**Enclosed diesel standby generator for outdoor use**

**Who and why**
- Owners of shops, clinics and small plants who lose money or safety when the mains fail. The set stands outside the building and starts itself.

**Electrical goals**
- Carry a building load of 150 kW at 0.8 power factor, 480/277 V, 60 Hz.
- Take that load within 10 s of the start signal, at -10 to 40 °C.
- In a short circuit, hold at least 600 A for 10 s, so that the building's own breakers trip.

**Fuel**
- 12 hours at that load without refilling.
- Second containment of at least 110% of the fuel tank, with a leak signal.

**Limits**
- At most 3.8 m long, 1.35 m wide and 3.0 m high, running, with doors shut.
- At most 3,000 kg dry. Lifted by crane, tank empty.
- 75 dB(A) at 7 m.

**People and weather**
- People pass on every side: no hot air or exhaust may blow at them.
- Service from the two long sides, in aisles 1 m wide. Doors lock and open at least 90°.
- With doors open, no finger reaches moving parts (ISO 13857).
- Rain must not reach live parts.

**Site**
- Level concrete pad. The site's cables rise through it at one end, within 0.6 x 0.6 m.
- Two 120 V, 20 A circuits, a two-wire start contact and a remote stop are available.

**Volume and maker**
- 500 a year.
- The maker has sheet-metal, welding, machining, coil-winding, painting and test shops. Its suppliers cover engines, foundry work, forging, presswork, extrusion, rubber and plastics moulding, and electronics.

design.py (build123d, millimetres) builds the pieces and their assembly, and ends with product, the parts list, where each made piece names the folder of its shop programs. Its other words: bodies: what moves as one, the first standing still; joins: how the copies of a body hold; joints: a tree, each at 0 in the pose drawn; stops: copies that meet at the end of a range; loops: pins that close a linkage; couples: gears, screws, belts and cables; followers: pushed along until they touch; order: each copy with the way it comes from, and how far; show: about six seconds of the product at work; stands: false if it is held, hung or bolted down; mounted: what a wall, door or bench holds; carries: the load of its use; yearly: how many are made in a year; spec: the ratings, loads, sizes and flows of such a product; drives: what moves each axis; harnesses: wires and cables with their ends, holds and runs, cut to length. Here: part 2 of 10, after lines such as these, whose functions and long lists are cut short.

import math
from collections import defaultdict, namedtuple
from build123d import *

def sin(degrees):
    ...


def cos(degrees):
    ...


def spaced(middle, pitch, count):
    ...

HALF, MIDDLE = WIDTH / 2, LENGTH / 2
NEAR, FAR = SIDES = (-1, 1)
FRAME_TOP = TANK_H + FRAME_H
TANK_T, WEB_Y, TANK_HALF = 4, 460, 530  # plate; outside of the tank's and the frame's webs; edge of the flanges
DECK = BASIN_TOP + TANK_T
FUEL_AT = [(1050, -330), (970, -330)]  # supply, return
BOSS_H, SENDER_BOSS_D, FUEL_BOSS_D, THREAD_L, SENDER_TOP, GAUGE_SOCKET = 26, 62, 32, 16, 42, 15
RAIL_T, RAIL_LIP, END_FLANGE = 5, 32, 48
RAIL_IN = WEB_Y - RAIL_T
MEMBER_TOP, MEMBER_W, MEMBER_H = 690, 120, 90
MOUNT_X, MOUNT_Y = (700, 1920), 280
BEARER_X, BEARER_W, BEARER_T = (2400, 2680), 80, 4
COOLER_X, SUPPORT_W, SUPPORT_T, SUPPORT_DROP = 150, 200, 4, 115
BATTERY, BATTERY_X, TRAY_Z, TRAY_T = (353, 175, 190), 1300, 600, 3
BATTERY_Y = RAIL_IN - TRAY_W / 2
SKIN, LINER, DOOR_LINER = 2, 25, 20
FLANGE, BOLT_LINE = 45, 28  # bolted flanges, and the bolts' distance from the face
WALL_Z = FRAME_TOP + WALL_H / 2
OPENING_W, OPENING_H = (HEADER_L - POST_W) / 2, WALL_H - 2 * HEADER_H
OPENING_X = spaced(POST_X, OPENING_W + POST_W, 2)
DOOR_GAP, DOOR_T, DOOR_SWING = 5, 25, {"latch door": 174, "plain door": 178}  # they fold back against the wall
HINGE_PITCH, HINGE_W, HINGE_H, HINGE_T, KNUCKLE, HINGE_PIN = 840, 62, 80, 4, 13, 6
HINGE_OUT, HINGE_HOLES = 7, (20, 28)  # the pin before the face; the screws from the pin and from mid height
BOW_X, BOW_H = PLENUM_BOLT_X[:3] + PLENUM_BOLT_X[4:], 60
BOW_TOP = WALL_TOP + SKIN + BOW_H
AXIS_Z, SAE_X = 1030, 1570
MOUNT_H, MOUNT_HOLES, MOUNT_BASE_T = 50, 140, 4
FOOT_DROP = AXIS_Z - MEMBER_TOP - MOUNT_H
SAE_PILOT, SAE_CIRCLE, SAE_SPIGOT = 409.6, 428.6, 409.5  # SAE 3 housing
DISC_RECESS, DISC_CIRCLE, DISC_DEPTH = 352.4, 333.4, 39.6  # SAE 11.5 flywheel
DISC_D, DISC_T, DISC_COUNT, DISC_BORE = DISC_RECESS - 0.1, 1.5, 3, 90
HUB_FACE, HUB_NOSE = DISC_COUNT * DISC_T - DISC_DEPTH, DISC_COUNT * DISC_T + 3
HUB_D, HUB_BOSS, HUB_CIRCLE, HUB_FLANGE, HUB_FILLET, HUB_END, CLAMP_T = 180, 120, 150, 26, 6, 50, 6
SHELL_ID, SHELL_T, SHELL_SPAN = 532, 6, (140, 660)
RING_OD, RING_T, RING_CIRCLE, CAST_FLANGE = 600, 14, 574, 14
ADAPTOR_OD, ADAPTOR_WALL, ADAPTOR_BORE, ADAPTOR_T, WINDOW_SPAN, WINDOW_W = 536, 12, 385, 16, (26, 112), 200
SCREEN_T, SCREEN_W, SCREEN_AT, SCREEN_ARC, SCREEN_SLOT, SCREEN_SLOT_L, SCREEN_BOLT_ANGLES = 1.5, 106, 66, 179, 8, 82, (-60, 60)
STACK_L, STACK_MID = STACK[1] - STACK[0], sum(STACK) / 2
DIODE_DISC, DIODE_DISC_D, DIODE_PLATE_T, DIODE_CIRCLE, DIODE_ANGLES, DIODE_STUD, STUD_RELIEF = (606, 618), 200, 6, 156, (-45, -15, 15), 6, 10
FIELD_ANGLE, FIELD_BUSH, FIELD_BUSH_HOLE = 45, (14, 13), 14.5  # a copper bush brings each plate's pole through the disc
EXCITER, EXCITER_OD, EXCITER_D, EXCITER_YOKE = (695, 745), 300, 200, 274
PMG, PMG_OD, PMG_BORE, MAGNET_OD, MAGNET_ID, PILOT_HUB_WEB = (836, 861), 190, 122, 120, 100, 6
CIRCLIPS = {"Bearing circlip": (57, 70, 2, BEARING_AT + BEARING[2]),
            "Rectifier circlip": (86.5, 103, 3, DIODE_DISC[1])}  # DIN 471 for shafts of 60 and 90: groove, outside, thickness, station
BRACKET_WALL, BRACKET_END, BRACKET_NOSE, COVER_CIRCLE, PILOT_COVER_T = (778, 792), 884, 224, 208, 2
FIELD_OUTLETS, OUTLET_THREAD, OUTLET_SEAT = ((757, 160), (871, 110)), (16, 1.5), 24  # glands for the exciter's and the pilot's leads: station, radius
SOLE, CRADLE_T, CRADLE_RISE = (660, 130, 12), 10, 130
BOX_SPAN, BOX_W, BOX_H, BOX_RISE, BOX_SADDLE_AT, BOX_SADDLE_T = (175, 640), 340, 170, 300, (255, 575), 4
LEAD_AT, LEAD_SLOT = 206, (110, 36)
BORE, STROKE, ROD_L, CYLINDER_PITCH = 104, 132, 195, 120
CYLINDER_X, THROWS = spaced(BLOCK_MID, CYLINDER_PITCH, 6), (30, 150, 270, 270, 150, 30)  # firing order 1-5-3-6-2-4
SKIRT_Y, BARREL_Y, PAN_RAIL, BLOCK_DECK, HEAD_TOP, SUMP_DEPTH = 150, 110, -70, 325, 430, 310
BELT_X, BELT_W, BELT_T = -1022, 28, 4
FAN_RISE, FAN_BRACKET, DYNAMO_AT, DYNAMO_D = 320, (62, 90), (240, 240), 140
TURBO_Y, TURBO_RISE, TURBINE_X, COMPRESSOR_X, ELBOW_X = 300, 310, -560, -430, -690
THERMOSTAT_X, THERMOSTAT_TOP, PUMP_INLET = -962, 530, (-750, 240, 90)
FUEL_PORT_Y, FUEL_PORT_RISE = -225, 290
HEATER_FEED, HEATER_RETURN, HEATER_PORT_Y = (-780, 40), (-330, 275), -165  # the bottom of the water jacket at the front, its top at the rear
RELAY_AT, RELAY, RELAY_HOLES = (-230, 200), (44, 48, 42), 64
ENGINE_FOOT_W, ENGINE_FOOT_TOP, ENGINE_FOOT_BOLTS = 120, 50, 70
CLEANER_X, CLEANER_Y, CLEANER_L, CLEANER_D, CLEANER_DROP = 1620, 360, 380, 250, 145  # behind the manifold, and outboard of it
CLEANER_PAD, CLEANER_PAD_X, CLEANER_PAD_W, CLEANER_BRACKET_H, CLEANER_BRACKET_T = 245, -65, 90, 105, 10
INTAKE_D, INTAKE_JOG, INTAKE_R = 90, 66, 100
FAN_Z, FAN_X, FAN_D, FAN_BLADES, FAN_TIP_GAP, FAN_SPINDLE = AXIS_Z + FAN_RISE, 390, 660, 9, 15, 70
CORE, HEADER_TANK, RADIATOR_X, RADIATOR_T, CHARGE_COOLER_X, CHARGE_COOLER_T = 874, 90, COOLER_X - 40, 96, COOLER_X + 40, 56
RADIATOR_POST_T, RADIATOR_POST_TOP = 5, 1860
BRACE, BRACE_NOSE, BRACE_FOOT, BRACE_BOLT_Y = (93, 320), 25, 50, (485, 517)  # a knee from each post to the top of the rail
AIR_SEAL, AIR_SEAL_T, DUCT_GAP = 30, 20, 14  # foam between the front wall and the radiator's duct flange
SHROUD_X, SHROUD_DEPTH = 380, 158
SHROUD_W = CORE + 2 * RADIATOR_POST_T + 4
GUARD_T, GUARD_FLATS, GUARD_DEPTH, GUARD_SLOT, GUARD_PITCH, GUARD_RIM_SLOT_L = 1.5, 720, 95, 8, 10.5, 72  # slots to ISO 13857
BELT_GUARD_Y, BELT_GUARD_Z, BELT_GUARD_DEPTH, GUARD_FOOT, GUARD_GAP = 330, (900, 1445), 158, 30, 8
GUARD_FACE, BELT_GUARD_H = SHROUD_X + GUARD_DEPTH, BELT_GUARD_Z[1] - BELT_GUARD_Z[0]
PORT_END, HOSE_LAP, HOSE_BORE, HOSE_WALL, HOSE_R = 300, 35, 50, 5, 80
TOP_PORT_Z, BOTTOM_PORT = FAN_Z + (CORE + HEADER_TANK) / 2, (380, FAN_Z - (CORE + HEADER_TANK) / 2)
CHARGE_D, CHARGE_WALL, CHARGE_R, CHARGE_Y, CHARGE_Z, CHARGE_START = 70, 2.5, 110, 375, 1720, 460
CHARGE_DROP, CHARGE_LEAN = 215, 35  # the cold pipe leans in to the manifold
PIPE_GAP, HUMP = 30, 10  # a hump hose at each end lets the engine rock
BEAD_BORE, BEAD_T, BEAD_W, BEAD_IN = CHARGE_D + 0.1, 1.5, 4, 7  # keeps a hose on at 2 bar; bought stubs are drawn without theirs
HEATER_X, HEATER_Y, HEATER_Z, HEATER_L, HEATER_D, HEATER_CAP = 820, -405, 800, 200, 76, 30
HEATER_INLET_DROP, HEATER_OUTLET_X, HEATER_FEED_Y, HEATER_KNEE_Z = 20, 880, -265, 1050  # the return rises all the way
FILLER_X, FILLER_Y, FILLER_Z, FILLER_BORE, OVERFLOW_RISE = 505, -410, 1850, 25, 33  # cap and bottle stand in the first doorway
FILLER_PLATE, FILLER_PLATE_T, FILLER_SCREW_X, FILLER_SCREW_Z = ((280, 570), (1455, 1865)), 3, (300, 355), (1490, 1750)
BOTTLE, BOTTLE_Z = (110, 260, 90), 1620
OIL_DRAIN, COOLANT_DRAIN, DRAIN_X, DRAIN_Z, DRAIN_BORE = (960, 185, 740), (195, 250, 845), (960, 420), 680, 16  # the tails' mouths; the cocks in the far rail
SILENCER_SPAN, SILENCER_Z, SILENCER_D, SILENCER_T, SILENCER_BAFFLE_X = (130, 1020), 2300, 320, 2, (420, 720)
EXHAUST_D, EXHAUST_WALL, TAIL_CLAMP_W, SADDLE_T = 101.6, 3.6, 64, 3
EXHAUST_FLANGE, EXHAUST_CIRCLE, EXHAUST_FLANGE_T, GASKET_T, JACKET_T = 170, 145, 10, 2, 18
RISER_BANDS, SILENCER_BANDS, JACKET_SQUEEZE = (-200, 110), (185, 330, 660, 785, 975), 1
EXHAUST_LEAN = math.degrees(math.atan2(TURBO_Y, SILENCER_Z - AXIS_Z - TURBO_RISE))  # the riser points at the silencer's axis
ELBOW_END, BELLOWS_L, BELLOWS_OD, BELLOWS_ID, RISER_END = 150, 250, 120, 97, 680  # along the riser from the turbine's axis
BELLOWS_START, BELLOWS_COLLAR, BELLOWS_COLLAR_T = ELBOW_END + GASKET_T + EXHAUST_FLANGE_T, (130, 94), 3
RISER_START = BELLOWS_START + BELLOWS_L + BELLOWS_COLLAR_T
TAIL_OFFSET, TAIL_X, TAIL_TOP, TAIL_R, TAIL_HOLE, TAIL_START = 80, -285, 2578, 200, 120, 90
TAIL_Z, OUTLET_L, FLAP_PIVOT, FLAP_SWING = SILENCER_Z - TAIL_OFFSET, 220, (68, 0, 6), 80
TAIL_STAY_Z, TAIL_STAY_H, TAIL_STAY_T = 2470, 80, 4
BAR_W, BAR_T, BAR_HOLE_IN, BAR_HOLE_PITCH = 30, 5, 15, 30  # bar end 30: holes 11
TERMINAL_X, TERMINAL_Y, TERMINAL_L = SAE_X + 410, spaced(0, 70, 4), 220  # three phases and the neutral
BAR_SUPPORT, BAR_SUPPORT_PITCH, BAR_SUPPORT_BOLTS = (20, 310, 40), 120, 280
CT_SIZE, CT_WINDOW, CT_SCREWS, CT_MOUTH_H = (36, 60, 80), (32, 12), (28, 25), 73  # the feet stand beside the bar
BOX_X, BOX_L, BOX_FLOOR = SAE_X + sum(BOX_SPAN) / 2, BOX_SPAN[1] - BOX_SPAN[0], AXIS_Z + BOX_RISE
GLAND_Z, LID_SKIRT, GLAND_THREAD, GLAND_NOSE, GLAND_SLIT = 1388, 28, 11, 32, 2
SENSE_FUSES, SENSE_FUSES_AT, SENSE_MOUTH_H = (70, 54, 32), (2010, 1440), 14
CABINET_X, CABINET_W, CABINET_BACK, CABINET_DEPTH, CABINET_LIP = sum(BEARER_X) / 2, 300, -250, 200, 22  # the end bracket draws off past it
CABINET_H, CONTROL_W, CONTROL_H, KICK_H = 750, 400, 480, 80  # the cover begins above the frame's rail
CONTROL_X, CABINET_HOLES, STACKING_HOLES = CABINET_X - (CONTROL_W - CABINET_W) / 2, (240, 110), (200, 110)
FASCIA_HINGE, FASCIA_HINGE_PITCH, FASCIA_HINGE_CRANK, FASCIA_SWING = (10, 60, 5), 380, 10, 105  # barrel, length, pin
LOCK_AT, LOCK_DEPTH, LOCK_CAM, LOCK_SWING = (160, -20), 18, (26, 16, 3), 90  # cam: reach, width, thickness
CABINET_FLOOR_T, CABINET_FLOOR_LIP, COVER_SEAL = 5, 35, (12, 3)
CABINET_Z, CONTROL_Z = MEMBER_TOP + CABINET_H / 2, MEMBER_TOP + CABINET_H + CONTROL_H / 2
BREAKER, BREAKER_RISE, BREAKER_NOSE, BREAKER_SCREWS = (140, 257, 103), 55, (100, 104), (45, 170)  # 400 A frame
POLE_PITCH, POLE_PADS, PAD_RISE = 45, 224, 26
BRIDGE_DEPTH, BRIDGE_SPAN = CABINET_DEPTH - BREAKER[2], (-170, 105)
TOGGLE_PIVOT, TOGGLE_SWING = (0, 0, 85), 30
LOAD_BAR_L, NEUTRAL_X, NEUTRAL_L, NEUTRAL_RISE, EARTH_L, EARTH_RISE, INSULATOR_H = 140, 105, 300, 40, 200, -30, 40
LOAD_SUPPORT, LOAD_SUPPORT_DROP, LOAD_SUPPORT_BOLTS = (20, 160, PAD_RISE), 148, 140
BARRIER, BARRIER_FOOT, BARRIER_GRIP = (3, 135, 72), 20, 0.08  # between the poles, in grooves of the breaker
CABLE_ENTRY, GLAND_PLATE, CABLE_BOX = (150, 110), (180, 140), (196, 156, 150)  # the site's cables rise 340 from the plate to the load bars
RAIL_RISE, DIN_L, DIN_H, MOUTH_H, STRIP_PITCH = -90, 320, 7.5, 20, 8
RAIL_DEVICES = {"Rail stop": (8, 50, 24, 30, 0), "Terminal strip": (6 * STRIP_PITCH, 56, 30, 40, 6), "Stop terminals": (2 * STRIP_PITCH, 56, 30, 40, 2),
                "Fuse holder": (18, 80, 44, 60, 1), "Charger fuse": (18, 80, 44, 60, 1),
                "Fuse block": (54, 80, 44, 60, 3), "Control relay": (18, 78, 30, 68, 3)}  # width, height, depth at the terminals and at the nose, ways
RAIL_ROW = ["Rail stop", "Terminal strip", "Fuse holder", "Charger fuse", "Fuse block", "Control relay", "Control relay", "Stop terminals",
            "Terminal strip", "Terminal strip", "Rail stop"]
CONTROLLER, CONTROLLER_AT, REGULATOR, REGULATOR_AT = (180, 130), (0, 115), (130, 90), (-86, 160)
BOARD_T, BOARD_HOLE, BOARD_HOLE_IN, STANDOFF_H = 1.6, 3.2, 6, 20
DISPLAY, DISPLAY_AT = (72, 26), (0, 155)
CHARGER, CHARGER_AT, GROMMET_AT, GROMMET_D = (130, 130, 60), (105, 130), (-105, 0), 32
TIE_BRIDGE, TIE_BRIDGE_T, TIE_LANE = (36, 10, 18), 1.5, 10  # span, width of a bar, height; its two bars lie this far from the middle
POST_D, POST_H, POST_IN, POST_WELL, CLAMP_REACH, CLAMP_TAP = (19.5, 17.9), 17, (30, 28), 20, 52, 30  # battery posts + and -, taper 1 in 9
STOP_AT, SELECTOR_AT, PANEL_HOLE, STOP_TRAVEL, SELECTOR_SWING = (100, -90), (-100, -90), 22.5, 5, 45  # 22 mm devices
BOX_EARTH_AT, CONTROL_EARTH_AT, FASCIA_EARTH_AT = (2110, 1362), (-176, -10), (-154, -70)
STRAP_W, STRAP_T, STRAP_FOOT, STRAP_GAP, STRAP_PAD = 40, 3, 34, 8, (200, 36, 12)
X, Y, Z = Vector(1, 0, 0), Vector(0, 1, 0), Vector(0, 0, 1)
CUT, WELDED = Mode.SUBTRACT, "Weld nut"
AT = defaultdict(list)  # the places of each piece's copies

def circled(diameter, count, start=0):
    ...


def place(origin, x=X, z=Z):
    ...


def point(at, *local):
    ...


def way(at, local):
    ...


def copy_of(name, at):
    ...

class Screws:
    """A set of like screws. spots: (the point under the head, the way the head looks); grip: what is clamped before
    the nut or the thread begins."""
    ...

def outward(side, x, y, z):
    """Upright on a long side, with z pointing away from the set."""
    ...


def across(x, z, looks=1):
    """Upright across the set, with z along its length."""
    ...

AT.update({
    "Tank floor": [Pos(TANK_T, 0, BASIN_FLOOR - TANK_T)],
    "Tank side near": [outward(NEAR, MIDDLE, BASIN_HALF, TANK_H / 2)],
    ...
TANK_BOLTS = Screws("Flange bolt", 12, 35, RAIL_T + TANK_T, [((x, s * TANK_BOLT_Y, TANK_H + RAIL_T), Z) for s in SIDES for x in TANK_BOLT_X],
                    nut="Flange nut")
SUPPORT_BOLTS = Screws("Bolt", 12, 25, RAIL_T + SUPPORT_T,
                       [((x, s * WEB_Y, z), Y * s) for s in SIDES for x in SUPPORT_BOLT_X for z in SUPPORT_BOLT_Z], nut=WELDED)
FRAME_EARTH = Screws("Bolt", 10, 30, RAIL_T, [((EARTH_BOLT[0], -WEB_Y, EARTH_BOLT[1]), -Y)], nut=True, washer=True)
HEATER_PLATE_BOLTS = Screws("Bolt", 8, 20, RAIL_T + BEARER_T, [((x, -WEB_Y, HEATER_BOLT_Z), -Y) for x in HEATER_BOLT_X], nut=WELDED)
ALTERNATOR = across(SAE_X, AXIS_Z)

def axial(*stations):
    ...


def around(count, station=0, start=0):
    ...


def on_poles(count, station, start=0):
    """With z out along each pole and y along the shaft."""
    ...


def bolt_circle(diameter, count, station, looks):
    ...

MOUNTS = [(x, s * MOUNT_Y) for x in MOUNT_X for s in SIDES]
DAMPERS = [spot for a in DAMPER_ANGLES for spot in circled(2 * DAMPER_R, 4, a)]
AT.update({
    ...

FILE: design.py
    "Damper bar": [ALTERNATOR * Pos(x, y, STACK_MID) for x, y in DAMPERS],
    "Coil wedge": around(4, STACK_MID),
    **{name: axial(station) for name, (*_, station) in CIRCLIPS.items()},
    "Pole wrap": on_poles(4, STACK_MID),
    "Field coil": on_poles(4, STACK_MID),
    "Alternator fan": axial(HUB_END),
    "Drive hub": axial(HUB_FACE),
    "Coupling disc": axial(*[k * DISC_T - DISC_DEPTH for k in reversed(range(DISC_COUNT))]),
    "Disc clamp ring": axial(-DISC_DEPTH - CLAMP_T),
    "Rectifier disc": axial(DIODE_DISC[0]),
    "Rectifier plate": around(2, DIODE_DISC[1]),
    "Terminal bush": [at * Pos(DIODE_CIRCLE / 2, 0) for at in around(2, DIODE_DISC[1] - FIELD_BUSH[1], FIELD_ANGLE)],
    "Forward diode": [at * Rot(0, 0, a) * Pos(DIODE_CIRCLE / 2, 0) for at in around(1, DIODE_DISC[1] + DIODE_PLATE_T) for a in DIODE_ANGLES],
    "Reverse diode": [at * Rot(0, 0, a) * Pos(DIODE_CIRCLE / 2, 0) for at in around(1, DIODE_DISC[1] + DIODE_PLATE_T, 180) for a in DIODE_ANGLES],
    "Exciter armature": axial(sum(EXCITER) / 2),
    "Surge suppressor": [ALTERNATOR * Pos(0, DIODE_CIRCLE / 2 - 12, DIODE_DISC[1] + DIODE_PLATE_T)],
    "Armature winding": axial(sum(EXCITER) / 2),
    "Pilot hub": axial(PMG[0]),
    "Pilot magnet": axial(PMG[0]),
})
MOUNT_BASE_BOLTS = Screws("Bolt", 10, 25, MOUNT_BASE_T + RAIL_T,
                          [((x, v, MEMBER_TOP + MOUNT_BASE_T), Z) for x, y in MOUNTS for v in spaced(y, MOUNT_HOLES, 2)], nut=WELDED)
MOUNT_BOLTS = Screws("Bolt", 16, 40, SOLE[2], [((x, y, AXIS_Z - FOOT_DROP + SOLE[2]), Z) for x, y in MOUNTS], washer=True)
SAE_BOLTS = Screws("Bolt", 10, 35, ADAPTOR_T, bolt_circle(SAE_CIRCLE, 12, ADAPTOR_T, 1))
DISC_BOLTS = Screws("Bolt", 10, 20, DISC_COUNT * DISC_T, bolt_circle(DISC_CIRCLE, 8, HUB_FACE, 1))
HUB_BOLTS = Screws("Bolt", 12, 35, CLAMP_T + DISC_COUNT * DISC_T, bolt_circle(HUB_CIRCLE, 8, -DISC_DEPTH - CLAMP_T, -1))
ADAPTOR_BOLTS = Screws("Bolt", 10, 30, CAST_FLANGE, bolt_circle(RING_CIRCLE, 8, SHELL_SPAN[0] - CAST_FLANGE, -1))
BRACKET_BOLTS = Screws("Bolt", 10, 30, CAST_FLANGE + SCREEN_T, bolt_circle(RING_CIRCLE, 8, SHELL_SPAN[1] + CAST_FLANGE + SCREEN_T, 1))
PILOT_COVER_BOLTS = Screws("Bolt", 6, 16, PILOT_COVER_T, bolt_circle(COVER_CIRCLE, 4, BRACKET_END + PILOT_COVER_T, 1))
PILOT_BOLT = Screws("Bolt", 10, 30, PILOT_HUB_WEB, [(point(ALTERNATOR, 0, 0, PMG[1]), X)], washer=True)
SCREEN_BOLTS = Screws("Bolt", 6, 12, SCREEN_T, [(point(at * Rot(0, 0, a), ADAPTOR_OD / 2 + SCREEN_T, 0, 0), way(at * Rot(0, 0, a), X))
                                                for at in AT["Outlet screen"] for a in SCREEN_BOLT_ANGLES])
RECTIFIER_SCREWS = Screws("Pan screw", 5, 30, DIODE_PLATE_T + DIODE_DISC[1] - DIODE_DISC[0],
                          [(point(at * Rot(0, 0, a), DIODE_CIRCLE / 2, 0, DIODE_PLATE_T), X) for at in AT["Rectifier plate"] for a in (-68, 68)], nut=True)
SUPPRESSOR_SCREWS = Screws("Pan screw", 5, 6, 1, [(point(AT["Surge suppressor"][0], x, 0, 1), X) for x in (-17, 17)])
FIELD_BOLTS = Screws("Bolt", 6, 30, DIODE_PLATE_T + FIELD_BUSH[1], [(point(at, 0, 0, FIELD_BUSH[1] + DIODE_PLATE_T), X) for at in AT["Terminal bush"]],
                     nut=True, washer="Conical washer")


ENGINE = Pos(SAE_X, 0, AXIS_Z)
RISER = ENGINE * Pos(ELBOW_X, TURBO_Y, TURBO_RISE) * Rot(EXHAUST_LEAN, 0, 0)
CRANK_PINS = [Vector(SAE_X + x, -STROKE / 2 * sin(a), AXIS_Z + STROKE / 2 * cos(a)) for x, a in zip(CYLINDER_X, THROWS)]
WRIST_PINS = [Vector(pin.X, 0, pin.Z + math.sqrt(ROD_L ** 2 - pin.Y ** 2)) for pin in CRANK_PINS]
CHARGE_RUN = SAE_X + COMPRESSOR_X - CHARGE_START
CHARGE_WAY = [(0, 0, 0), (CHARGE_RUN, 0, 0), (CHARGE_RUN, 0, -CHARGE_DROP)]
TAIL_WAY = [(0, 0, 0), (TAIL_X - TAIL_START, 0, 0), (TAIL_X - TAIL_START, 0, TAIL_TOP - TAIL_Z)]
SADDLE_X = [x - BOLT_LINE for x in BOW_X[:2]]
JACKETS = {"Silencer jacket front": 600, "Silencer jacket middle": 2500, "Silencer jacket rear": 1400}  # grams
CHARGE_PIPES = [Pos(CHARGE_START, CHARGE_Y, CHARGE_Z), Pos(CHARGE_START, -CHARGE_Y, CHARGE_Z) * Rot(CHARGE_LEAN, 0, 0)]
COUPLERS = [at * end for at in CHARGE_PIPES for end in (place((-PIPE_GAP / 2, 0, 0), Z, X), Pos(CHARGE_RUN, 0, -CHARGE_DROP - PIPE_GAP / 2))]
TOP_HOSE = [Vector(PORT_END - HOSE_LAP, 0, TOP_PORT_Z), Vector(SAE_X + THERMOSTAT_X, 0, TOP_PORT_Z), point(ENGINE, THERMOSTAT_X, 0, THERMOSTAT_TOP - HOSE_LAP)]
BOTTOM_HOSE = [Vector(PORT_END - HOSE_LAP, *BOTTOM_PORT), Vector(SAE_X + PUMP_INLET[0], *BOTTOM_PORT),
               point(ENGINE, PUMP_INLET[0], BOTTOM_PORT[0], PUMP_INLET[2]), point(ENGINE, *PUMP_INLET) - Y * HOSE_LAP]
FUEL_HOSES = [[Vector(x, y, DECK + BOSS_H + 12), Vector(x, y, AXIS_Z + FUEL_PORT_RISE), Vector(x, FUEL_PORT_Y, AXIS_Z + FUEL_PORT_RISE)] for x, y in FUEL_AT]
FEED_HOSE = [Vector(SAE_X + HEATER_FEED[0], y, z) for z, ends in (
    (HEATER_Z - HEATER_INLET_DROP, (HEATER_Y + HEATER_D / 2 + 5, HEATER_FEED_Y)), (AXIS_Z + HEATER_FEED[1], (HEATER_FEED_Y, HEATER_PORT_Y))) for y in ends]
RETURN_HOSE = [*[Vector(HEATER_OUTLET_X, HEATER_Y, z) for z in (HEATER_Z + HEATER_D / 2 + 5, HEATER_KNEE_Z)],
               *[point(ENGINE, HEATER_RETURN[0], y, HEATER_RETURN[1]) for y in (HEATER_Y, HEATER_PORT_Y)]]
INTAKE_HOSE = [Vector(x + run, y, AXIS_Z + TURBO_RISE) for x, y, runs in (
    (SAE_X + COMPRESSOR_X + 50, TURBO_Y, (0, INTAKE_JOG)), (CLEANER_X - CLEANER_L / 2 - 5, CLEANER_Y, (-INTAKE_JOG, 0))) for run in runs]
FILLER_FACE = SHROUD_W / 2 + FILLER_PLATE_T
BOTTLE_AT = outward(NEAR, FILLER_X, FILLER_FACE, BOTTLE_Z)
FILLER = Vector(FILLER_X, FILLER_Y, FILLER_Z)
FILLER_HOSE = [Vector(PORT_END - HOSE_LAP, FILLER_Y, FILLER_Z), FILLER - X * 25]
BOTTLE_NECK = point(BOTTLE_AT, 0, BOTTLE[1] / 2 + 26, BOTTLE[2] / 2)
OVERFLOW_HOSE = [FILLER + Vector(0, -24, OVERFLOW_RISE), Vector(FILLER_X, BOTTLE_NECK.Y, FILLER_Z + OVERFLOW_RISE), BOTTLE_NECK]
DRAIN_COCKS = [outward(FAR, x, WEB_Y, DRAIN_Z) for x in DRAIN_X]
OIL_HOSE = [Vector(OIL_DRAIN) - Y * 25, Vector(OIL_DRAIN) + Y * 40, point(DRAIN_COCKS[0], 0, 0, -100), point(DRAIN_COCKS[0], 0, 0, -20)]
COOLANT_HOSE = [Vector(COOLANT_DRAIN) - X * 25, Vector(DRAIN_X[1], *COOLANT_DRAIN[1:]), Vector(DRAIN_X[1], COOLANT_DRAIN[1], DRAIN_Z),
                point(DRAIN_COCKS[1], 0, 0, -20)]


def clips(*hoses, back):
    """A clip near both ends of each hose."""
    ends = [(run[a], (run[b] - run[a]).normalized()) for run in hoses for a, b in ((0, 1), (-1, -2))]
    return [place(end + along * back, Y if abs(along.X) > 0.5 else -X, along) for end, along in ends]


def up_riser(*stations):
    return [RISER * Pos(0, 0, s) for s in stations]


AT.update({
    **{name: [ENGINE] for name in ("Engine block", "Cylinder head", "Rocker cover", "Oil sump", "Exhaust manifold", "Turbocharger", "Intake manifold",
                                   "Injection pump", "Fuel filter", "Oil filter", "Engine control unit", "Starter motor", "Charging alternator",
                                   "Crankshaft")},
    "Connecting rod": [place(pin, X, wrist - pin) for pin, wrist in zip(CRANK_PINS, WRIST_PINS)],
    "Piston": [Pos(wrist) for wrist in WRIST_PINS],
    "Fan pulley": [across(SAE_X + BELT_X, FAN_Z)],
    "Charging pulley": [ENGINE * place((BELT_X, *DYNAMO_AT), Y, X)],
    "Fan belt": [across(SAE_X + BELT_X, AXIS_Z)],
    "Radiator fan": [across(FAN_X, FAN_Z)],
    "Engine foot": [outward(s, MOUNT_X[0], SKIRT_Y, AXIS_Z - FOOT_DROP) for s in SIDES],
    "Foot gusset": [place((MOUNT_X[0], s * (SKIRT_Y + SOLE[2]), AXIS_Z - FOOT_DROP + SOLE[2]), Y * s, X * s) for s in SIDES],
    "Air cleaner": [place((CLEANER_X, CLEANER_Y, AXIS_Z + TURBO_RISE), Y, X)],
    "Cleaner bracket": [outward(FAR, SAE_X + CLEANER_PAD_X, CLEANER_PAD, AXIS_Z + TURBO_RISE - CLEANER_DROP)],
    "Intake hose": [Pos(INTAKE_HOSE[0])],
    "Intake clip": clips(INTAKE_HOSE, back=15),
    "Radiator": [across(RADIATOR_X, FAN_Z)],
    "Charge cooler": [across(CHARGE_COOLER_X, FAN_Z)],
    "Radiator post": [place((COOLER_X, s * (CORE / 2 + RADIATOR_POST_T), (MEMBER_TOP + RADIATOR_POST_TOP) / 2), X * s, Y * -s) for s in SIDES],
    "Radiator brace": [place((COOLER_X - s * BRACE_FOOT / 2, s * (CORE / 2 + RADIATOR_POST_T), FRAME_TOP), Y * s, X * s) for s in SIDES],
    "Radiator seal": [across(SKIN, FAN_Z) * Rot(0, 0, 90 * k) * Pos(AIR_SEAL / 2, (CORE - AIR_SEAL) / 2) for k in range(4)],
    "Fan shroud": [across(SHROUD_X, FAN_Z, -1)],
    "Fan guard": [place((SHROUD_X + GUARD_DEPTH, 0, FAN_Z), Y * s, -X) for s in SIDES],
    **{f"Belt guard {name}": [place((GUARD_FACE + BELT_GUARD_DEPTH / 2, s * BELT_GUARD_Y, sum(BELT_GUARD_Z) / 2), X, Y * -s)]
       for name, s in (("near", NEAR), ("far", FAR))},
    "Belt guard apron": [across(GUARD_FACE - GUARD_T, FAN_Z)],
    "Filler bracket": [outward(NEAR, FILLER_PLATE[0][0], SHROUD_W / 2, FILLER_PLATE[1][0])],
    "Filler neck": [Pos(FILLER)],
    "Filler hose": [Pos(FILLER_HOSE[0])],
    "Filler clip": clips(FILLER_HOSE, back=14),
    "Overflow bottle": [BOTTLE_AT],
    "Overflow hose": [Pos(OVERFLOW_HOSE[0])],
    "Overflow clip": clips(OVERFLOW_HOSE, back=12),
    "Drain cock": DRAIN_COCKS,
    "Drain cock nut": [at * Pos(0, 0, -RAIL_T) for at in DRAIN_COCKS],
    "Oil drain hose": [Pos(OIL_HOSE[0])],
    "Coolant drain hose": [Pos(COOLANT_HOSE[0])],
    "Drain clip": clips(OIL_HOSE, COOLANT_HOSE, back=12),
    "Charge pipe": CHARGE_PIPES,
    "Hose bead": [at * Pos(0, 0, PIPE_GAP / 2 + BEAD_IN) for at in COUPLERS],
    "Charge coupler": COUPLERS,
    "Charge clip": [at * Pos(0, 0, z) for at in COUPLERS for z in spaced(0, PIPE_GAP + 40, 2)],
    "Top hose": [Pos(TOP_HOSE[0])],
    "Bottom hose": [Pos(BOTTOM_HOSE[0])],
    "Coolant clip": clips(TOP_HOSE, BOTTOM_HOSE, back=16),
    "Fuel hose": [Pos(run[0]) for run in FUEL_HOSES],
    "Fuel clip": clips(*FUEL_HOSES, back=12),
    "Heater plate": [outward(NEAR, HEATER_X, RAIL_IN - BEARER_T, HEATER_Z)],
    "Coolant heater": [Pos(HEATER_X, HEATER_Y, HEATER_Z)],
    "Heater feed hose": [Pos(FEED_HOSE[0])],
    "Heater return hose": [Pos(RETURN_HOSE[0])],
    "Heater clip": clips(FEED_HOSE, RETURN_HOSE, back=12),
    "Exhaust gasket": up_riser(ELBOW_END, RISER_END - GASKET_T),
    "Exhaust flange": up_riser(ELBOW_END + GASKET_T, RISER_END - GASKET_T - EXHAUST_FLANGE_T, RISER_END),
    "Exhaust bellows": up_riser(BELLOWS_START),
    "Bellows collar": up_riser(BELLOWS_START + BELLOWS_L),
    "Exhaust riser": up_riser(RISER_START),
    "Manifold jacket": [ENGINE],
    "Turbine jacket": [ENGINE],
    "Bellows jacket": [RISER],
    "Riser jacket": up_riser(RISER_END),
    **{name: [across(0, SILENCER_Z)] for name in JACKETS},
    "Riser band": up_riser(*[RISER_END + s for s in RISER_BANDS]),
    "Silencer band": [across(x, SILENCER_Z) for x in SILENCER_BANDS],
    "Silencer inlet": up_riser(RISER_END + EXHAUST_FLANGE_T),
    "Silencer shell": [across(SILENCER_SPAN[0], SILENCER_Z)],
    "Silencer end": [across(SILENCER_SPAN[1] - 8, SILENCER_Z)],
    "Silencer baffle": [across(x, SILENCER_Z) * Rot(0, 0, 180 * k) for k, x in enumerate((SILENCER_SPAN[0] + 6, *SILENCER_BAFFLE_X))],
    "Silencer tube": [across(x, SILENCER_Z + e * TAIL_OFFSET) for x, e in zip(SILENCER_BAFFLE_X, (1, -1))],
    "Silencer outlet": [across(TAIL_START, TAIL_Z)],
    "Tail clamp": [across(TAIL_START, TAIL_Z) * Rot(0, 0, 90)],
    "Tail pipe": [Pos(TAIL_START, 0, TAIL_Z)],
    "Tail stay": [across(0, TAIL_STAY_Z, -1) * Pos((TAIL_STAY_T - FLANGE) / 2, 0)],
    "Rain cap collar": [Pos(TAIL_X, 0, TAIL_TOP)],
    "Rain cap flap": [Pos(TAIL_X, 0, TAIL_TOP)],
    "Silencer saddle": [across(x, BOW_TOP) for x in SADDLE_X],
})
FOOT_BOLTS = Screws("Bolt", 12, 35, SOLE[2], [((x, s * (SKIRT_Y + SOLE[2]), z), Y * s) for s in SIDES
                                              for x in spaced(MOUNT_X[0], ENGINE_FOOT_BOLTS, 2) for z in spaced(AXIS_Z - 10, ENGINE_FOOT_BOLTS, 2)], washer=True)
FAN_BOLTS = Screws("Bolt", 8, 20, 5, [((FAN_X - 5, y, FAN_Z + z), -X) for y, z in circled(50, 4, 45)])
CLEANER_PAD_BOLTS = Screws("Bolt", 10, 25, CLEANER_BRACKET_T,
                           [(point(ENGINE, x, CLEANER_PAD + CLEANER_BRACKET_T, 95), Y) for x in spaced(CLEANER_PAD_X, 50, 2)])
CLEANER_BOLTS = Screws("Bolt", 8, 25, CLEANER_BRACKET_T,
                       [((x, CLEANER_Y, AXIS_Z + TURBO_RISE - CLEANER_DROP - CLEANER_BRACKET_T), -Z) for x in spaced(CLEANER_X, 50, 2)])
POST_FOOT_BOLTS = Screws("Bolt", 10, 20, RADIATOR_POST_T + SUPPORT_T,
                         [((x, s * (CORE / 2 - 35), MEMBER_TOP + RADIATOR_POST_T), Z) for s in SIDES for x in spaced(COOLER_X, 130, 2)], nut=WELDED)
BRACE_BOLTS = Screws("Bolt", 10, 20, RADIATOR_POST_T + RAIL_T,
                     [((COOLER_X + s * 5, s * y, FRAME_TOP + RADIATOR_POST_T), Z) for s in SIDES for y in BRACE_BOLT_Y], nut=WELDED)
RADIATOR_BOLTS, COOLER_BOLTS = (Screws("Bolt", 8, 20, RADIATOR_POST_T, [((x, s * (CORE / 2 + RADIATOR_POST_T), z), Y * s)
                                                                        for s in SIDES for z in spaced(FAN_Z, 600, 2)]) for x in (RADIATOR_X, CHARGE_COOLER_X))
SHROUD_BOLTS = Screws("Bolt", 6, 20, SKIN + RADIATOR_POST_T,
                      [((SHROUD_X - SHROUD_DEPTH + 14, s * SHROUD_W / 2, z), Y * s) for s in SIDES for z in spaced(FAN_Z, 260, 3)], nut=True)
GUARD_SCREWS = Screws("Tapping screw", 6.3, 16, GUARD_T, [((SHROUD_X + GUARD_T, s * (GUARD_FLATS / 2 + 16) * cos(a), FAN_Z + (GUARD_FLATS / 2 + 16) * sin(a)), X)
                                                          for s in SIDES for a in (-45, 0, 45)])
BELT_GUARD_SCREWS = Screws("Tapping screw", 6.3, 16, GUARD_T, [((GUARD_FACE + GUARD_T, s * (BELT_GUARD_Y + 15), z), X)
                                                               for s in SIDES for z in spaced(sum(BELT_GUARD_Z) / 2, 160, 4)])
BOTTLE_SCREWS = Screws("Bolt", 6, 16, 4 + FILLER_PLATE_T, [(point(BOTTLE_AT, e * 35, e * (BOTTLE[1] / 2 + 16), 4), -Y) for e in (1, -1)], nut=True)
FILLER_SCREWS = Screws("Tapping screw", 6.3, 16, FILLER_PLATE_T, [((x, -FILLER_FACE, z), -Y) for x in FILLER_SCREW_X for z in FILLER_SCREW_Z])
FILLER_BOLTS = Screws("Bolt", 6, 12, FILLER_PLATE_T, [((x, -FILLER_FACE, FILLER_Z - 5), -Y) for x in spaced(FILLER_X, 30, 2)])
HEATER_BOLTS = Screws("Bolt", 6, 12, BEARER_T, [((x, -RAIL_IN, HEATER_Z), -Y) for x in spaced(HEATER_X, 100, 2)])
ELBOW_BOLTS, RISER_BOLTS = (Screws("Bolt", 10, 35, 2 * EXHAUST_FLANGE_T + GASKET_T,
                                   [(point(RISER, x, y, s + e * (EXHAUST_FLANGE_T + GASKET_T)), way(RISER, Z * e)) for x, y in circled(EXHAUST_CIRCLE, 4, 45)],
                                   nut="Metal lock nut") for s, e in ((ELBOW_END, 1), (RISER_END, -1)))
SADDLE_BOLTS = Screws("Bolt", 8, 20, SADDLE_T + SKIN, [((x, s * 125, BOW_TOP + SADDLE_T), Z) for x in BOW_X[:2] for s in SIDES], nut=WELDED)
TAIL_STAY_BOLTS = Screws("Bolt", 8, 20, TAIL_STAY_T + SKIN, [((-TAIL_STAY_T, BOLT_LINE, z), -X) for z in spaced(TAIL_STAY_Z, 50, 2)], nut=WELDED)


def in_cabinet(x, z):
    """On the back of a cabinet, with y up and z toward the doors."""
    return place((x, CABINET_BACK, z), X, -Y)


def spots_on(at, z, points, looks=1):
    return [(point(at, x, y, z), way(at, Z * looks)) for x, y in points]


def corners_of(w, h, middle=(0, 0)):
    return [(x, y) for x in spaced(middle[0], w, 2) for y in spaced(middle[1], h, 2)]


def board_holes(size, middle=(0, 0)):
    return corners_of(size[0] - 2 * BOARD_HOLE_IN, size[1] - 2 * BOARD_HOLE_IN, middle)


CABINET, CONTROL = in_cabinet(CABINET_X, CABINET_Z), in_cabinet(CONTROL_X, CONTROL_Z)
BREAKER_AT = CABINET * Pos(0, BREAKER_RISE, BRIDGE_DEPTH)
FASCIA = CONTROL * Pos(0, 0, CABINET_DEPTH + SKIN)  # its outer face
BAR_Z = BOX_FLOOR + SKIN + BAR_SUPPORT[2]
SUPPORT_X = spaced(TERMINAL_X, BAR_SUPPORT_PITCH, 2)
INSULATORS = [(NEUTRAL_X, y) for y in spaced(NEUTRAL_RISE + 15, 130, 2)]
CONTROLLER_HOLES, REGULATOR_HOLES = board_holes(CONTROLLER, CONTROLLER_AT), board_holes(REGULATOR, REGULATOR_AT)
POWER_GLANDS = ([place((SAE_X + BOX_SPAN[1], y, GLAND_Z), Z, X) for y in TERMINAL_Y]
                + [place((CABINET_X + x, CABINET_BACK, GLAND_Z), Z, Y) for x in (*spaced(0, POLE_PITCH + 5, 3), NEUTRAL_X)])
FIELD_X = [SAE_X + u for u, _ in FIELD_OUTLETS]
LOOM_UPPER, LOOM_LOWER = RAIL_RISE + 95, RAIL_RISE - 105
CONTROL_GLANDS = [place((SAE_X + BOX_SPAN[1], 0, GLAND_Z + 55), Z, X), CONTROL * place((-172, 80, 0), Y, -Z),
                  CONTROL * place((-CONTROL_W / 2, LOOM_LOWER, 75), Y, -X)]  # metering out and in, engine
CORD_GLANDS = [*[place((x, 0, AXIS_Z + radius)) for x, (_, radius) in zip(FIELD_X, FIELD_OUTLETS)],
               *[CONTROL * place((x, 48, 0), Y, -Z) for x in spaced(REGULATOR_AT[0], 114, 2)]]  # exciter and pilot, out and in
POSTS = [(e * (BATTERY[0] / 2 - POST_IN[0]), POST_IN[1] - BATTERY[1] / 2, BATTERY[2] - POST_WELL) for e in (-1, 1)]

TIE_BRIDGES = {  # z away from the wall, y along the bundle
    **{f"side {k}": place((CABINET_X - CABINET_W / 2, -395, z), Y, -X) for k, z in enumerate((1220, 900), 1)},
    **{f"rail {k}": place((x, -RAIL_IN, 714), Z, Y) for k, x in enumerate((2150, 1800, 1460, 1100), 1)},
    **{f"deck {k}": place((x, y, DECK), span) for k, (x, y, span) in enumerate(((1680, -180, X), (1680, 90, X), (1540, 190, Y), (1260, 190, Y)), 1)},
    **{f"back {k}": place((CABINET_X - NEUTRAL_X, CABINET_BACK, z), X, Y) for k, z in enumerate((1320, 860), 1)},
    **{f"upper {k}": CONTROL * place((x, LOOM_UPPER, SKIN), Y) for k, x in enumerate((-75, 45))},
    "middle": CONTROL * Pos(10, 105, SKIN),
    "lower": CONTROL * place((-70, LOOM_LOWER + TIE_LANE, SKIN), Y),
    **{f"fascia {k}": FASCIA * place((x, y, -SKIN), Y, -Z) for k, (x, y) in enumerate(((-130, -5), (-20, -5), (-135, 125)), 1)},
}
CABINET_ENDS = [place(point(at, 0, -up * h / 2, CABINET_DEPTH / 2), X, Z * up) for at, h in ((CABINET, CABINET_H), (CONTROL, CONTROL_H)) for up in (1, -1)]
CABINET_TOP = CABINET_ENDS[0] * Pos(0, 0, CABINET_H)
COVER_SEALS = [in_cabinet(at.position.X, point(at, 0, 0, rise).Z) * Pos(0, 0, CABINET_DEPTH - SKIN) for at, rise in zip(CABINET_ENDS, (KICK_H + 8, 13, 13, 13))]
FASCIA_HINGES = [FASCIA * Pos(-(CONTROL_W + FASCIA_HINGE[0]) / 2 - 0.2, y, -FASCIA_HINGE_CRANK) for y in spaced(0, FASCIA_HINGE_PITCH, 2)]
DIN_FACE = CONTROL * Pos(0, RAIL_RISE, SKIN + DIN_H)
RAIL_PITCHES = [RAIL_DEVICES[name][0] + 0.1 for name in RAIL_ROW]
ON_RAIL = [copy_of(name, DIN_FACE * Pos(sum(RAIL_PITCHES[:k]) + (RAIL_PITCHES[k] - sum(RAIL_PITCHES)) / 2, 0)) for k, name in enumerate(RAIL_ROW)]
AT.update({
    "Battery": [Pos(BATTERY_X, BATTERY_Y, TRAY_Z + TRAY_T)],
    "Battery strap": [place((BATTERY_X, BATTERY_Y, TRAY_Z + TRAY_T + BATTERY[2] + STRAP_GAP + STRAP_T), X, -Z)],
    "Battery pad": [place((BATTERY_X, BATTERY_Y, TRAY_Z + TRAY_T + BATTERY[2] + STRAP_GAP), X, -Z)],
    "Terminal box": [Pos(BOX_X, 0, BOX_FLOOR)],
    "Terminal lid": [place((BOX_X, 0, BOX_FLOOR + BOX_H + 2 * SKIN), X, -Z)],
    "Lead sleeve": [Pos(SAE_X + LEAD_AT, 0, BOX_FLOOR + SKIN)],
    "Bar support": [Pos(x, 0, BOX_FLOOR + SKIN) for x in SUPPORT_X],
    "Terminal bar": [Pos(TERMINAL_X, y, BAR_Z) for y in TERMINAL_Y],
    "Current transformer": [Pos(TERMINAL_X, y, BOX_FLOOR + SKIN) for y in TERMINAL_Y[:3]],
    "Power gland": POWER_GLANDS,
    "Power gland nut": [at * Pos(0, 0, -SKIN) for at in POWER_GLANDS],
    "Control gland": CONTROL_GLANDS,
    "Control gland nut": [at * Pos(0, 0, -SKIN) for at in CONTROL_GLANDS],
    "Cord gland": CORD_GLANDS,
    "Cord gland nut": [at * Pos(0, 0, -SKIN) for at in CORD_GLANDS[2:]],
    **{name: [CONTROL * place((inset - CONTROL_W / 2, LOOM_LOWER + 25, 30), Y, -X)] for name, inset in (("Heater gland", 0), ("Heater gland nut", SKIN))},
    "Starter relay": [outward(FAR, SAE_X + RELAY_AT[0], BARREL_Y, AXIS_Z + RELAY_AT[1])],
    "Sense fuses": [place((SENSE_FUSES_AT[0], BOX_W / 2 - SKIN, SENSE_FUSES_AT[1]), X, -Y)],
    "Tie bridge": [at * Pos(0, 0, TIE_BRIDGE[2]) * Rot(180, 0, 0) for at in TIE_BRIDGES.values()],
    "Partition grommet": [CABINET_TOP * Pos(*GROMMET_AT)],
    **{name: [Pos(BATTERY_X, BATTERY_Y, TRAY_Z + TRAY_T) * Pos(post)] for name, post in zip(("Plus clamp", "Minus clamp"), POSTS)},
    "Breaker cabinet": [CABINET],
    "Cabinet floor": CABINET_ENDS[:1],
    "Cabinet partition": CABINET_ENDS[1:2],
    "Control box floor": CABINET_ENDS[2:3],
    "Control box top": CABINET_ENDS[3:],
    "Drip roof": [Pos(CABINET_ENDS[3].position)],
    "Cable box": [CABINET_ENDS[0] * Pos(0, 0, -CABLE_BOX[2])],
    "Gland plate": [CABINET_ENDS[0] * Pos(0, 0, SKIN - CABLE_BOX[2])],
    "Cover seal": COVER_SEALS[:2],
    "Fascia seal": COVER_SEALS[2:],
    "Breaker bridge": [BREAKER_AT * Pos(0, sum(BRIDGE_SPAN) / 2) * Rot(180, 0, 0)],
    "Breaker case": [BREAKER_AT],
    "Breaker toggle": [BREAKER_AT * Pos(TOGGLE_PIVOT) * Rot(-TOGGLE_SWING / 2, 0, 0)],
    "Load bar": [BREAKER_AT * Pos(x, BAR_HOLE_IN - (POLE_PADS + LOAD_BAR_L) / 2, PAD_RISE) for x in spaced(0, POLE_PITCH, 3)],
    "Load bar support": [BREAKER_AT * Pos(0, -LOAD_SUPPORT_DROP) * Rot(0, 0, 90)],
    "Phase barrier": [BREAKER_AT * Pos(x, y, PAD_RISE + 1) for x, y in corners_of(POLE_PITCH, BREAKER[1] + BARRIER[1] - 2 * BARRIER_FOOT)],
    "Bar insulator": [CABINET * Pos(x, y, SKIN) for x, y in INSULATORS],
    "Neutral bar": [CABINET * Pos(NEUTRAL_X, NEUTRAL_RISE, SKIN + INSULATOR_H)],
    "Earth bar": [CABINET * Pos(-NEUTRAL_X, EARTH_RISE, SKIN)],
    "Breaker cover": [CABINET * Pos(0, 0, CABINET_DEPTH)],
    "Control box": [CONTROL],
    "Control fascia": [CONTROL * Pos(0, 0, CABINET_DEPTH)],
    "Fascia hinge pin": FASCIA_HINGES,
    "Fascia hinge socket": FASCIA_HINGES,
    **{f"Cam lock {part}": [FASCIA * Pos(*LOCK_AT)] for part in ("body", "insert", "tongue")},
    "Cam lock nut": [FASCIA * Pos(*LOCK_AT, -SKIN)],
    "DIN rail": [CONTROL * Pos(0, RAIL_RISE, SKIN)],
    "Battery charger": [CONTROL * Pos(*CHARGER_AT, SKIN)],
    "Board standoff": [*[FASCIA * Pos(x, y) * Rot(180, 0, 0) for x, y in CONTROLLER_HOLES], *[CONTROL * Pos(x, y) for x, y in REGULATOR_HOLES]],
    "Controller board": [FASCIA * Pos(*CONTROLLER_AT, -STANDOFF_H - BOARD_T)],
    "Regulator board": [CONTROL * Pos(*REGULATOR_AT, STANDOFF_H)],
    "Display window": [FASCIA * Pos(*DISPLAY_AT)],
    "Stop button body": [FASCIA * Pos(*STOP_AT)],
    "Stop button head": [FASCIA * Pos(*STOP_AT)],
    "Selector body": [FASCIA * Pos(*SELECTOR_AT)],
    "Selector knob": [FASCIA * Pos(*SELECTOR_AT)],
    "Contact block": [FASCIA * Pos(*at, -SKIN) for at in (STOP_AT, SELECTOR_AT)],
})
BATTERY_BOLTS = Screws("Bolt", 8, 20, STRAP_T + TRAY_T,
                       [((x, BATTERY_Y, TRAY_Z + TRAY_T + STRAP_T), Z) for x in spaced(BATTERY_X, BATTERY[0] + 50, 2)], nut=WELDED)
BOX_BOLTS = Screws("Bolt", 8, 20, SKIN + BOX_SADDLE_T, [((SAE_X + u + 28, s * 135, BOX_FLOOR + SKIN), Z) for u in BOX_SADDLE_AT for s in SIDES], nut=WELDED)
LID_SCREWS = Screws("Tapping screw", 4.8, 13, SKIN,
                    [((x, s * (BOX_W / 2 + SKIN), BOX_FLOOR + BOX_H - 12), Y * s) for s in SIDES for x in spaced(BOX_X, 340, 2)])
SUPPORT_SCREWS = Screws("Bolt", 6, 16, SKIN, [((x, y, BOX_FLOOR), -Z) for x in SUPPORT_X for y in spaced(0, BAR_SUPPORT_BOLTS, 2)])
BAR_SCREWS = Screws("Bolt", 6, 20, BAR_T, [((x, y, BAR_Z + BAR_T), Z) for x in SUPPORT_X for y in TERMINAL_Y])
CT_FOOT_SCREWS = Screws("Tapping screw", 4.8, 13, 4, [(point(at, e * CT_SCREWS[0], e * CT_SCREWS[1], 4), Z) for at in AT["Current transformer"] for e in (-1, 1)])
RELAY_BOLTS = Screws("Bolt", 6, 12, 3, spots_on(AT["Starter relay"][0], 3, [(x, 0) for x in spaced(0, RELAY_HOLES, 2)]))
TERMINAL_BOLTS = Screws("Bolt", 10, 25, BAR_T, [((x, y, BAR_Z + BAR_T), Z) for y in TERMINAL_Y
                                                for x in spaced(TERMINAL_X, TERMINAL_L - 2 * BAR_HOLE_IN, 2)], nut="Nut", washer="Conical washer")
CABINET_BOLTS = Screws("Bolt", 8, 20, CABINET_FLOOR_T + BEARER_T, spots_on(CABINET_ENDS[0], CABINET_FLOOR_T, corners_of(*CABINET_HOLES)), nut=WELDED)
STACKING_BOLTS = Screws("Bolt", 6, 16, 2 * SKIN, spots_on(CABINET_TOP, SKIN, corners_of(*STACKING_HOLES)), nut=WELDED)
GLAND_PLATE_SCREWS = Screws("Tapping screw", 4.8, 13, SKIN, spots_on(AT["Gland plate"][0], SKIN, corners_of(GLAND_PLATE[0] - 16, GLAND_PLATE[1] - 16)))
BREAKER_BOLTS = Screws("Pan screw", 5, 40, 30 + SKIN, spots_on(BREAKER_AT, 30, corners_of(*BREAKER_SCREWS)), nut=WELDED)
BRIDGE_BOLTS = Screws("Bolt", 6, 16, 2 * SKIN, spots_on(AT["Breaker bridge"][0], BRIDGE_DEPTH, corners_of(110, BRIDGE_SPAN[1] - BRIDGE_SPAN[0] + 30)), nut=WELDED)
LOAD_SUPPORT_SCREWS = Screws("Bolt", 6, 16, SKIN, spots_on(AT["Load bar support"][0], -SKIN, [(0, y) for y in spaced(0, LOAD_SUPPORT_BOLTS, 2)], -1))
LOAD_BAR_SCREWS = Screws("Bolt", 6, 16, BAR_T, spots_on(AT["Load bar support"][0], PAD_RISE + BAR_T, [(0, y) for y in spaced(0, POLE_PITCH, 3)]))
POLE_BOLTS = Screws("Bolt", 10, 20, BAR_T, spots_on(BREAKER_AT, PAD_RISE + BAR_T, [(x, -POLE_PADS / 2) for x in spaced(0, POLE_PITCH, 3)]),
                    washer="Conical washer")
LINE_BOLTS = Screws("Bolt", 10, 20, 0, spots_on(BREAKER_AT, PAD_RISE, [(x, POLE_PADS / 2) for x in spaced(0, POLE_PITCH, 3)]), washer="Conical washer")
INSULATOR_BOLTS = Screws("Bolt", 8, 12, SKIN, spots_on(CABINET, 0, INSULATORS, -1))
NEUTRAL_BOLTS = Screws("Bolt", 8, 16, BAR_T, spots_on(CABINET, SKIN + INSULATOR_H + BAR_T, INSULATORS))
NEUTRAL_LUG_BOLT = Screws("Bolt", 10, 25, BAR_T, spots_on(AT["Neutral bar"][0], BAR_T, [(0, NEUTRAL_L / 2 - BAR_HOLE_IN)]),
                          nut="Nut", washer="Conical washer")
EARTH_BAR_BOLTS = Screws("Bolt", 8, 25, SKIN + BAR_T, spots_on(CABINET, 0, [(-NEUTRAL_X, y) for y in spaced(EARTH_RISE + 58, 28, 3)], -1), nut=True)
BEARER_EARTH = Screws("Bolt", 8, 20, BEARER_T, [((BEARER_X[0], CABINET_BACK + 90, MEMBER_TOP), Z)], nut=True)
BOX_EARTH = Screws("Bolt", 8, 16, SKIN, [((BOX_EARTH_AT[0], BOX_W / 2 - SKIN, BOX_EARTH_AT[1]), -Y)], nut=True)
CONTROL_EARTH = Screws("Bolt", 6, 16, SKIN, spots_on(CONTROL, SKIN, [CONTROL_EARTH_AT]), nut=True)
FASCIA_EARTH = Screws("Bolt", 6, 16, SKIN, spots_on(FASCIA, 0, [FASCIA_EARTH_AT]), nut=True)
COVER_SCREWS = Screws("Tapping screw", 4.8, 13, SKIN, spots_on(CABINET, CABINET_DEPTH + SKIN, corners_of(CABINET_W - 26, 500, (0, 90))))
DRIP_SCREWS = Screws("Sealing screw", 6.3, 16, SKIN, spots_on(AT["Drip roof"][0], SKIN, [(x, 0) for x in spaced(0, CONTROL_W - 100, 2)]))
LOCK_BOLT = Screws("Bolt", 6, 12, LOCK_CAM[2], spots_on(FASCIA, -LOCK_DEPTH - LOCK_CAM[2], [LOCK_AT], -1))
DIN_SCREWS = Screws("Pan screw", 5, 12, 1 + SKIN, spots_on(AT["DIN rail"][0], 1, [(x, 0) for x in spaced(0, DIN_L - 20, 2)]), nut=True)
CHARGER_SCREWS = Screws("Pan screw", 5, 12, 2 + SKIN, spots_on(AT["Battery charger"][0], 2, [(0, y) for y in spaced(0, CHARGER[1] + 16, 2)]), nut=WELDED)
CONTROLLER_SCREWS = Screws("Pan screw", 3, 8, BOARD_T, spots_on(FASCIA, -STANDOFF_H - BOARD_T, CONTROLLER_HOLES, -1))
REGULATOR_SCREWS = Screws("Pan screw", 3, 8, BOARD_T, spots_on(CONTROL, STANDOFF_H + BOARD_T, REGULATOR_HOLES))
SENSE_FUSE_SCREWS = Screws("Pan screw", 5, 16, 3 + SKIN, spots_on(AT["Sense fuses"][0], 3, [(x, 0) for x in spaced(0, SENSE_FUSES[0] + 14, 2)]), nut=True)


def wall(side, x, z, depth=0):
    """On a long side, with x along the set and z pointing in."""
    return place((x, side * (HALF - depth), z), X, Y * -side)


def upright(side, x, z, depth=0):
    """On a long side, with y up and z pointing in."""
    return place((x, side * (HALF - depth), z), X * side, Y * -side)


def lining(name, x=0, y=0, z=SKIN):
    return [at * Pos(x, y, z) for at in AT[name]]


OPENINGS = [(s, x) for s in SIDES for x in OPENING_X]
LEAVES = [(s, x + hand * (OPENING_W - DOOR_GAP) / 2, hand) for s, x in OPENINGS for hand in (-1, 1)]  # side, hinge line, its end
HINGES = [place((x, s * (HALF + HINGE_OUT), z), X * hand, Z * (-s * hand)) for s, x, hand in LEAVES for z in spaced(WALL_Z, HINGE_PITCH, 2)]
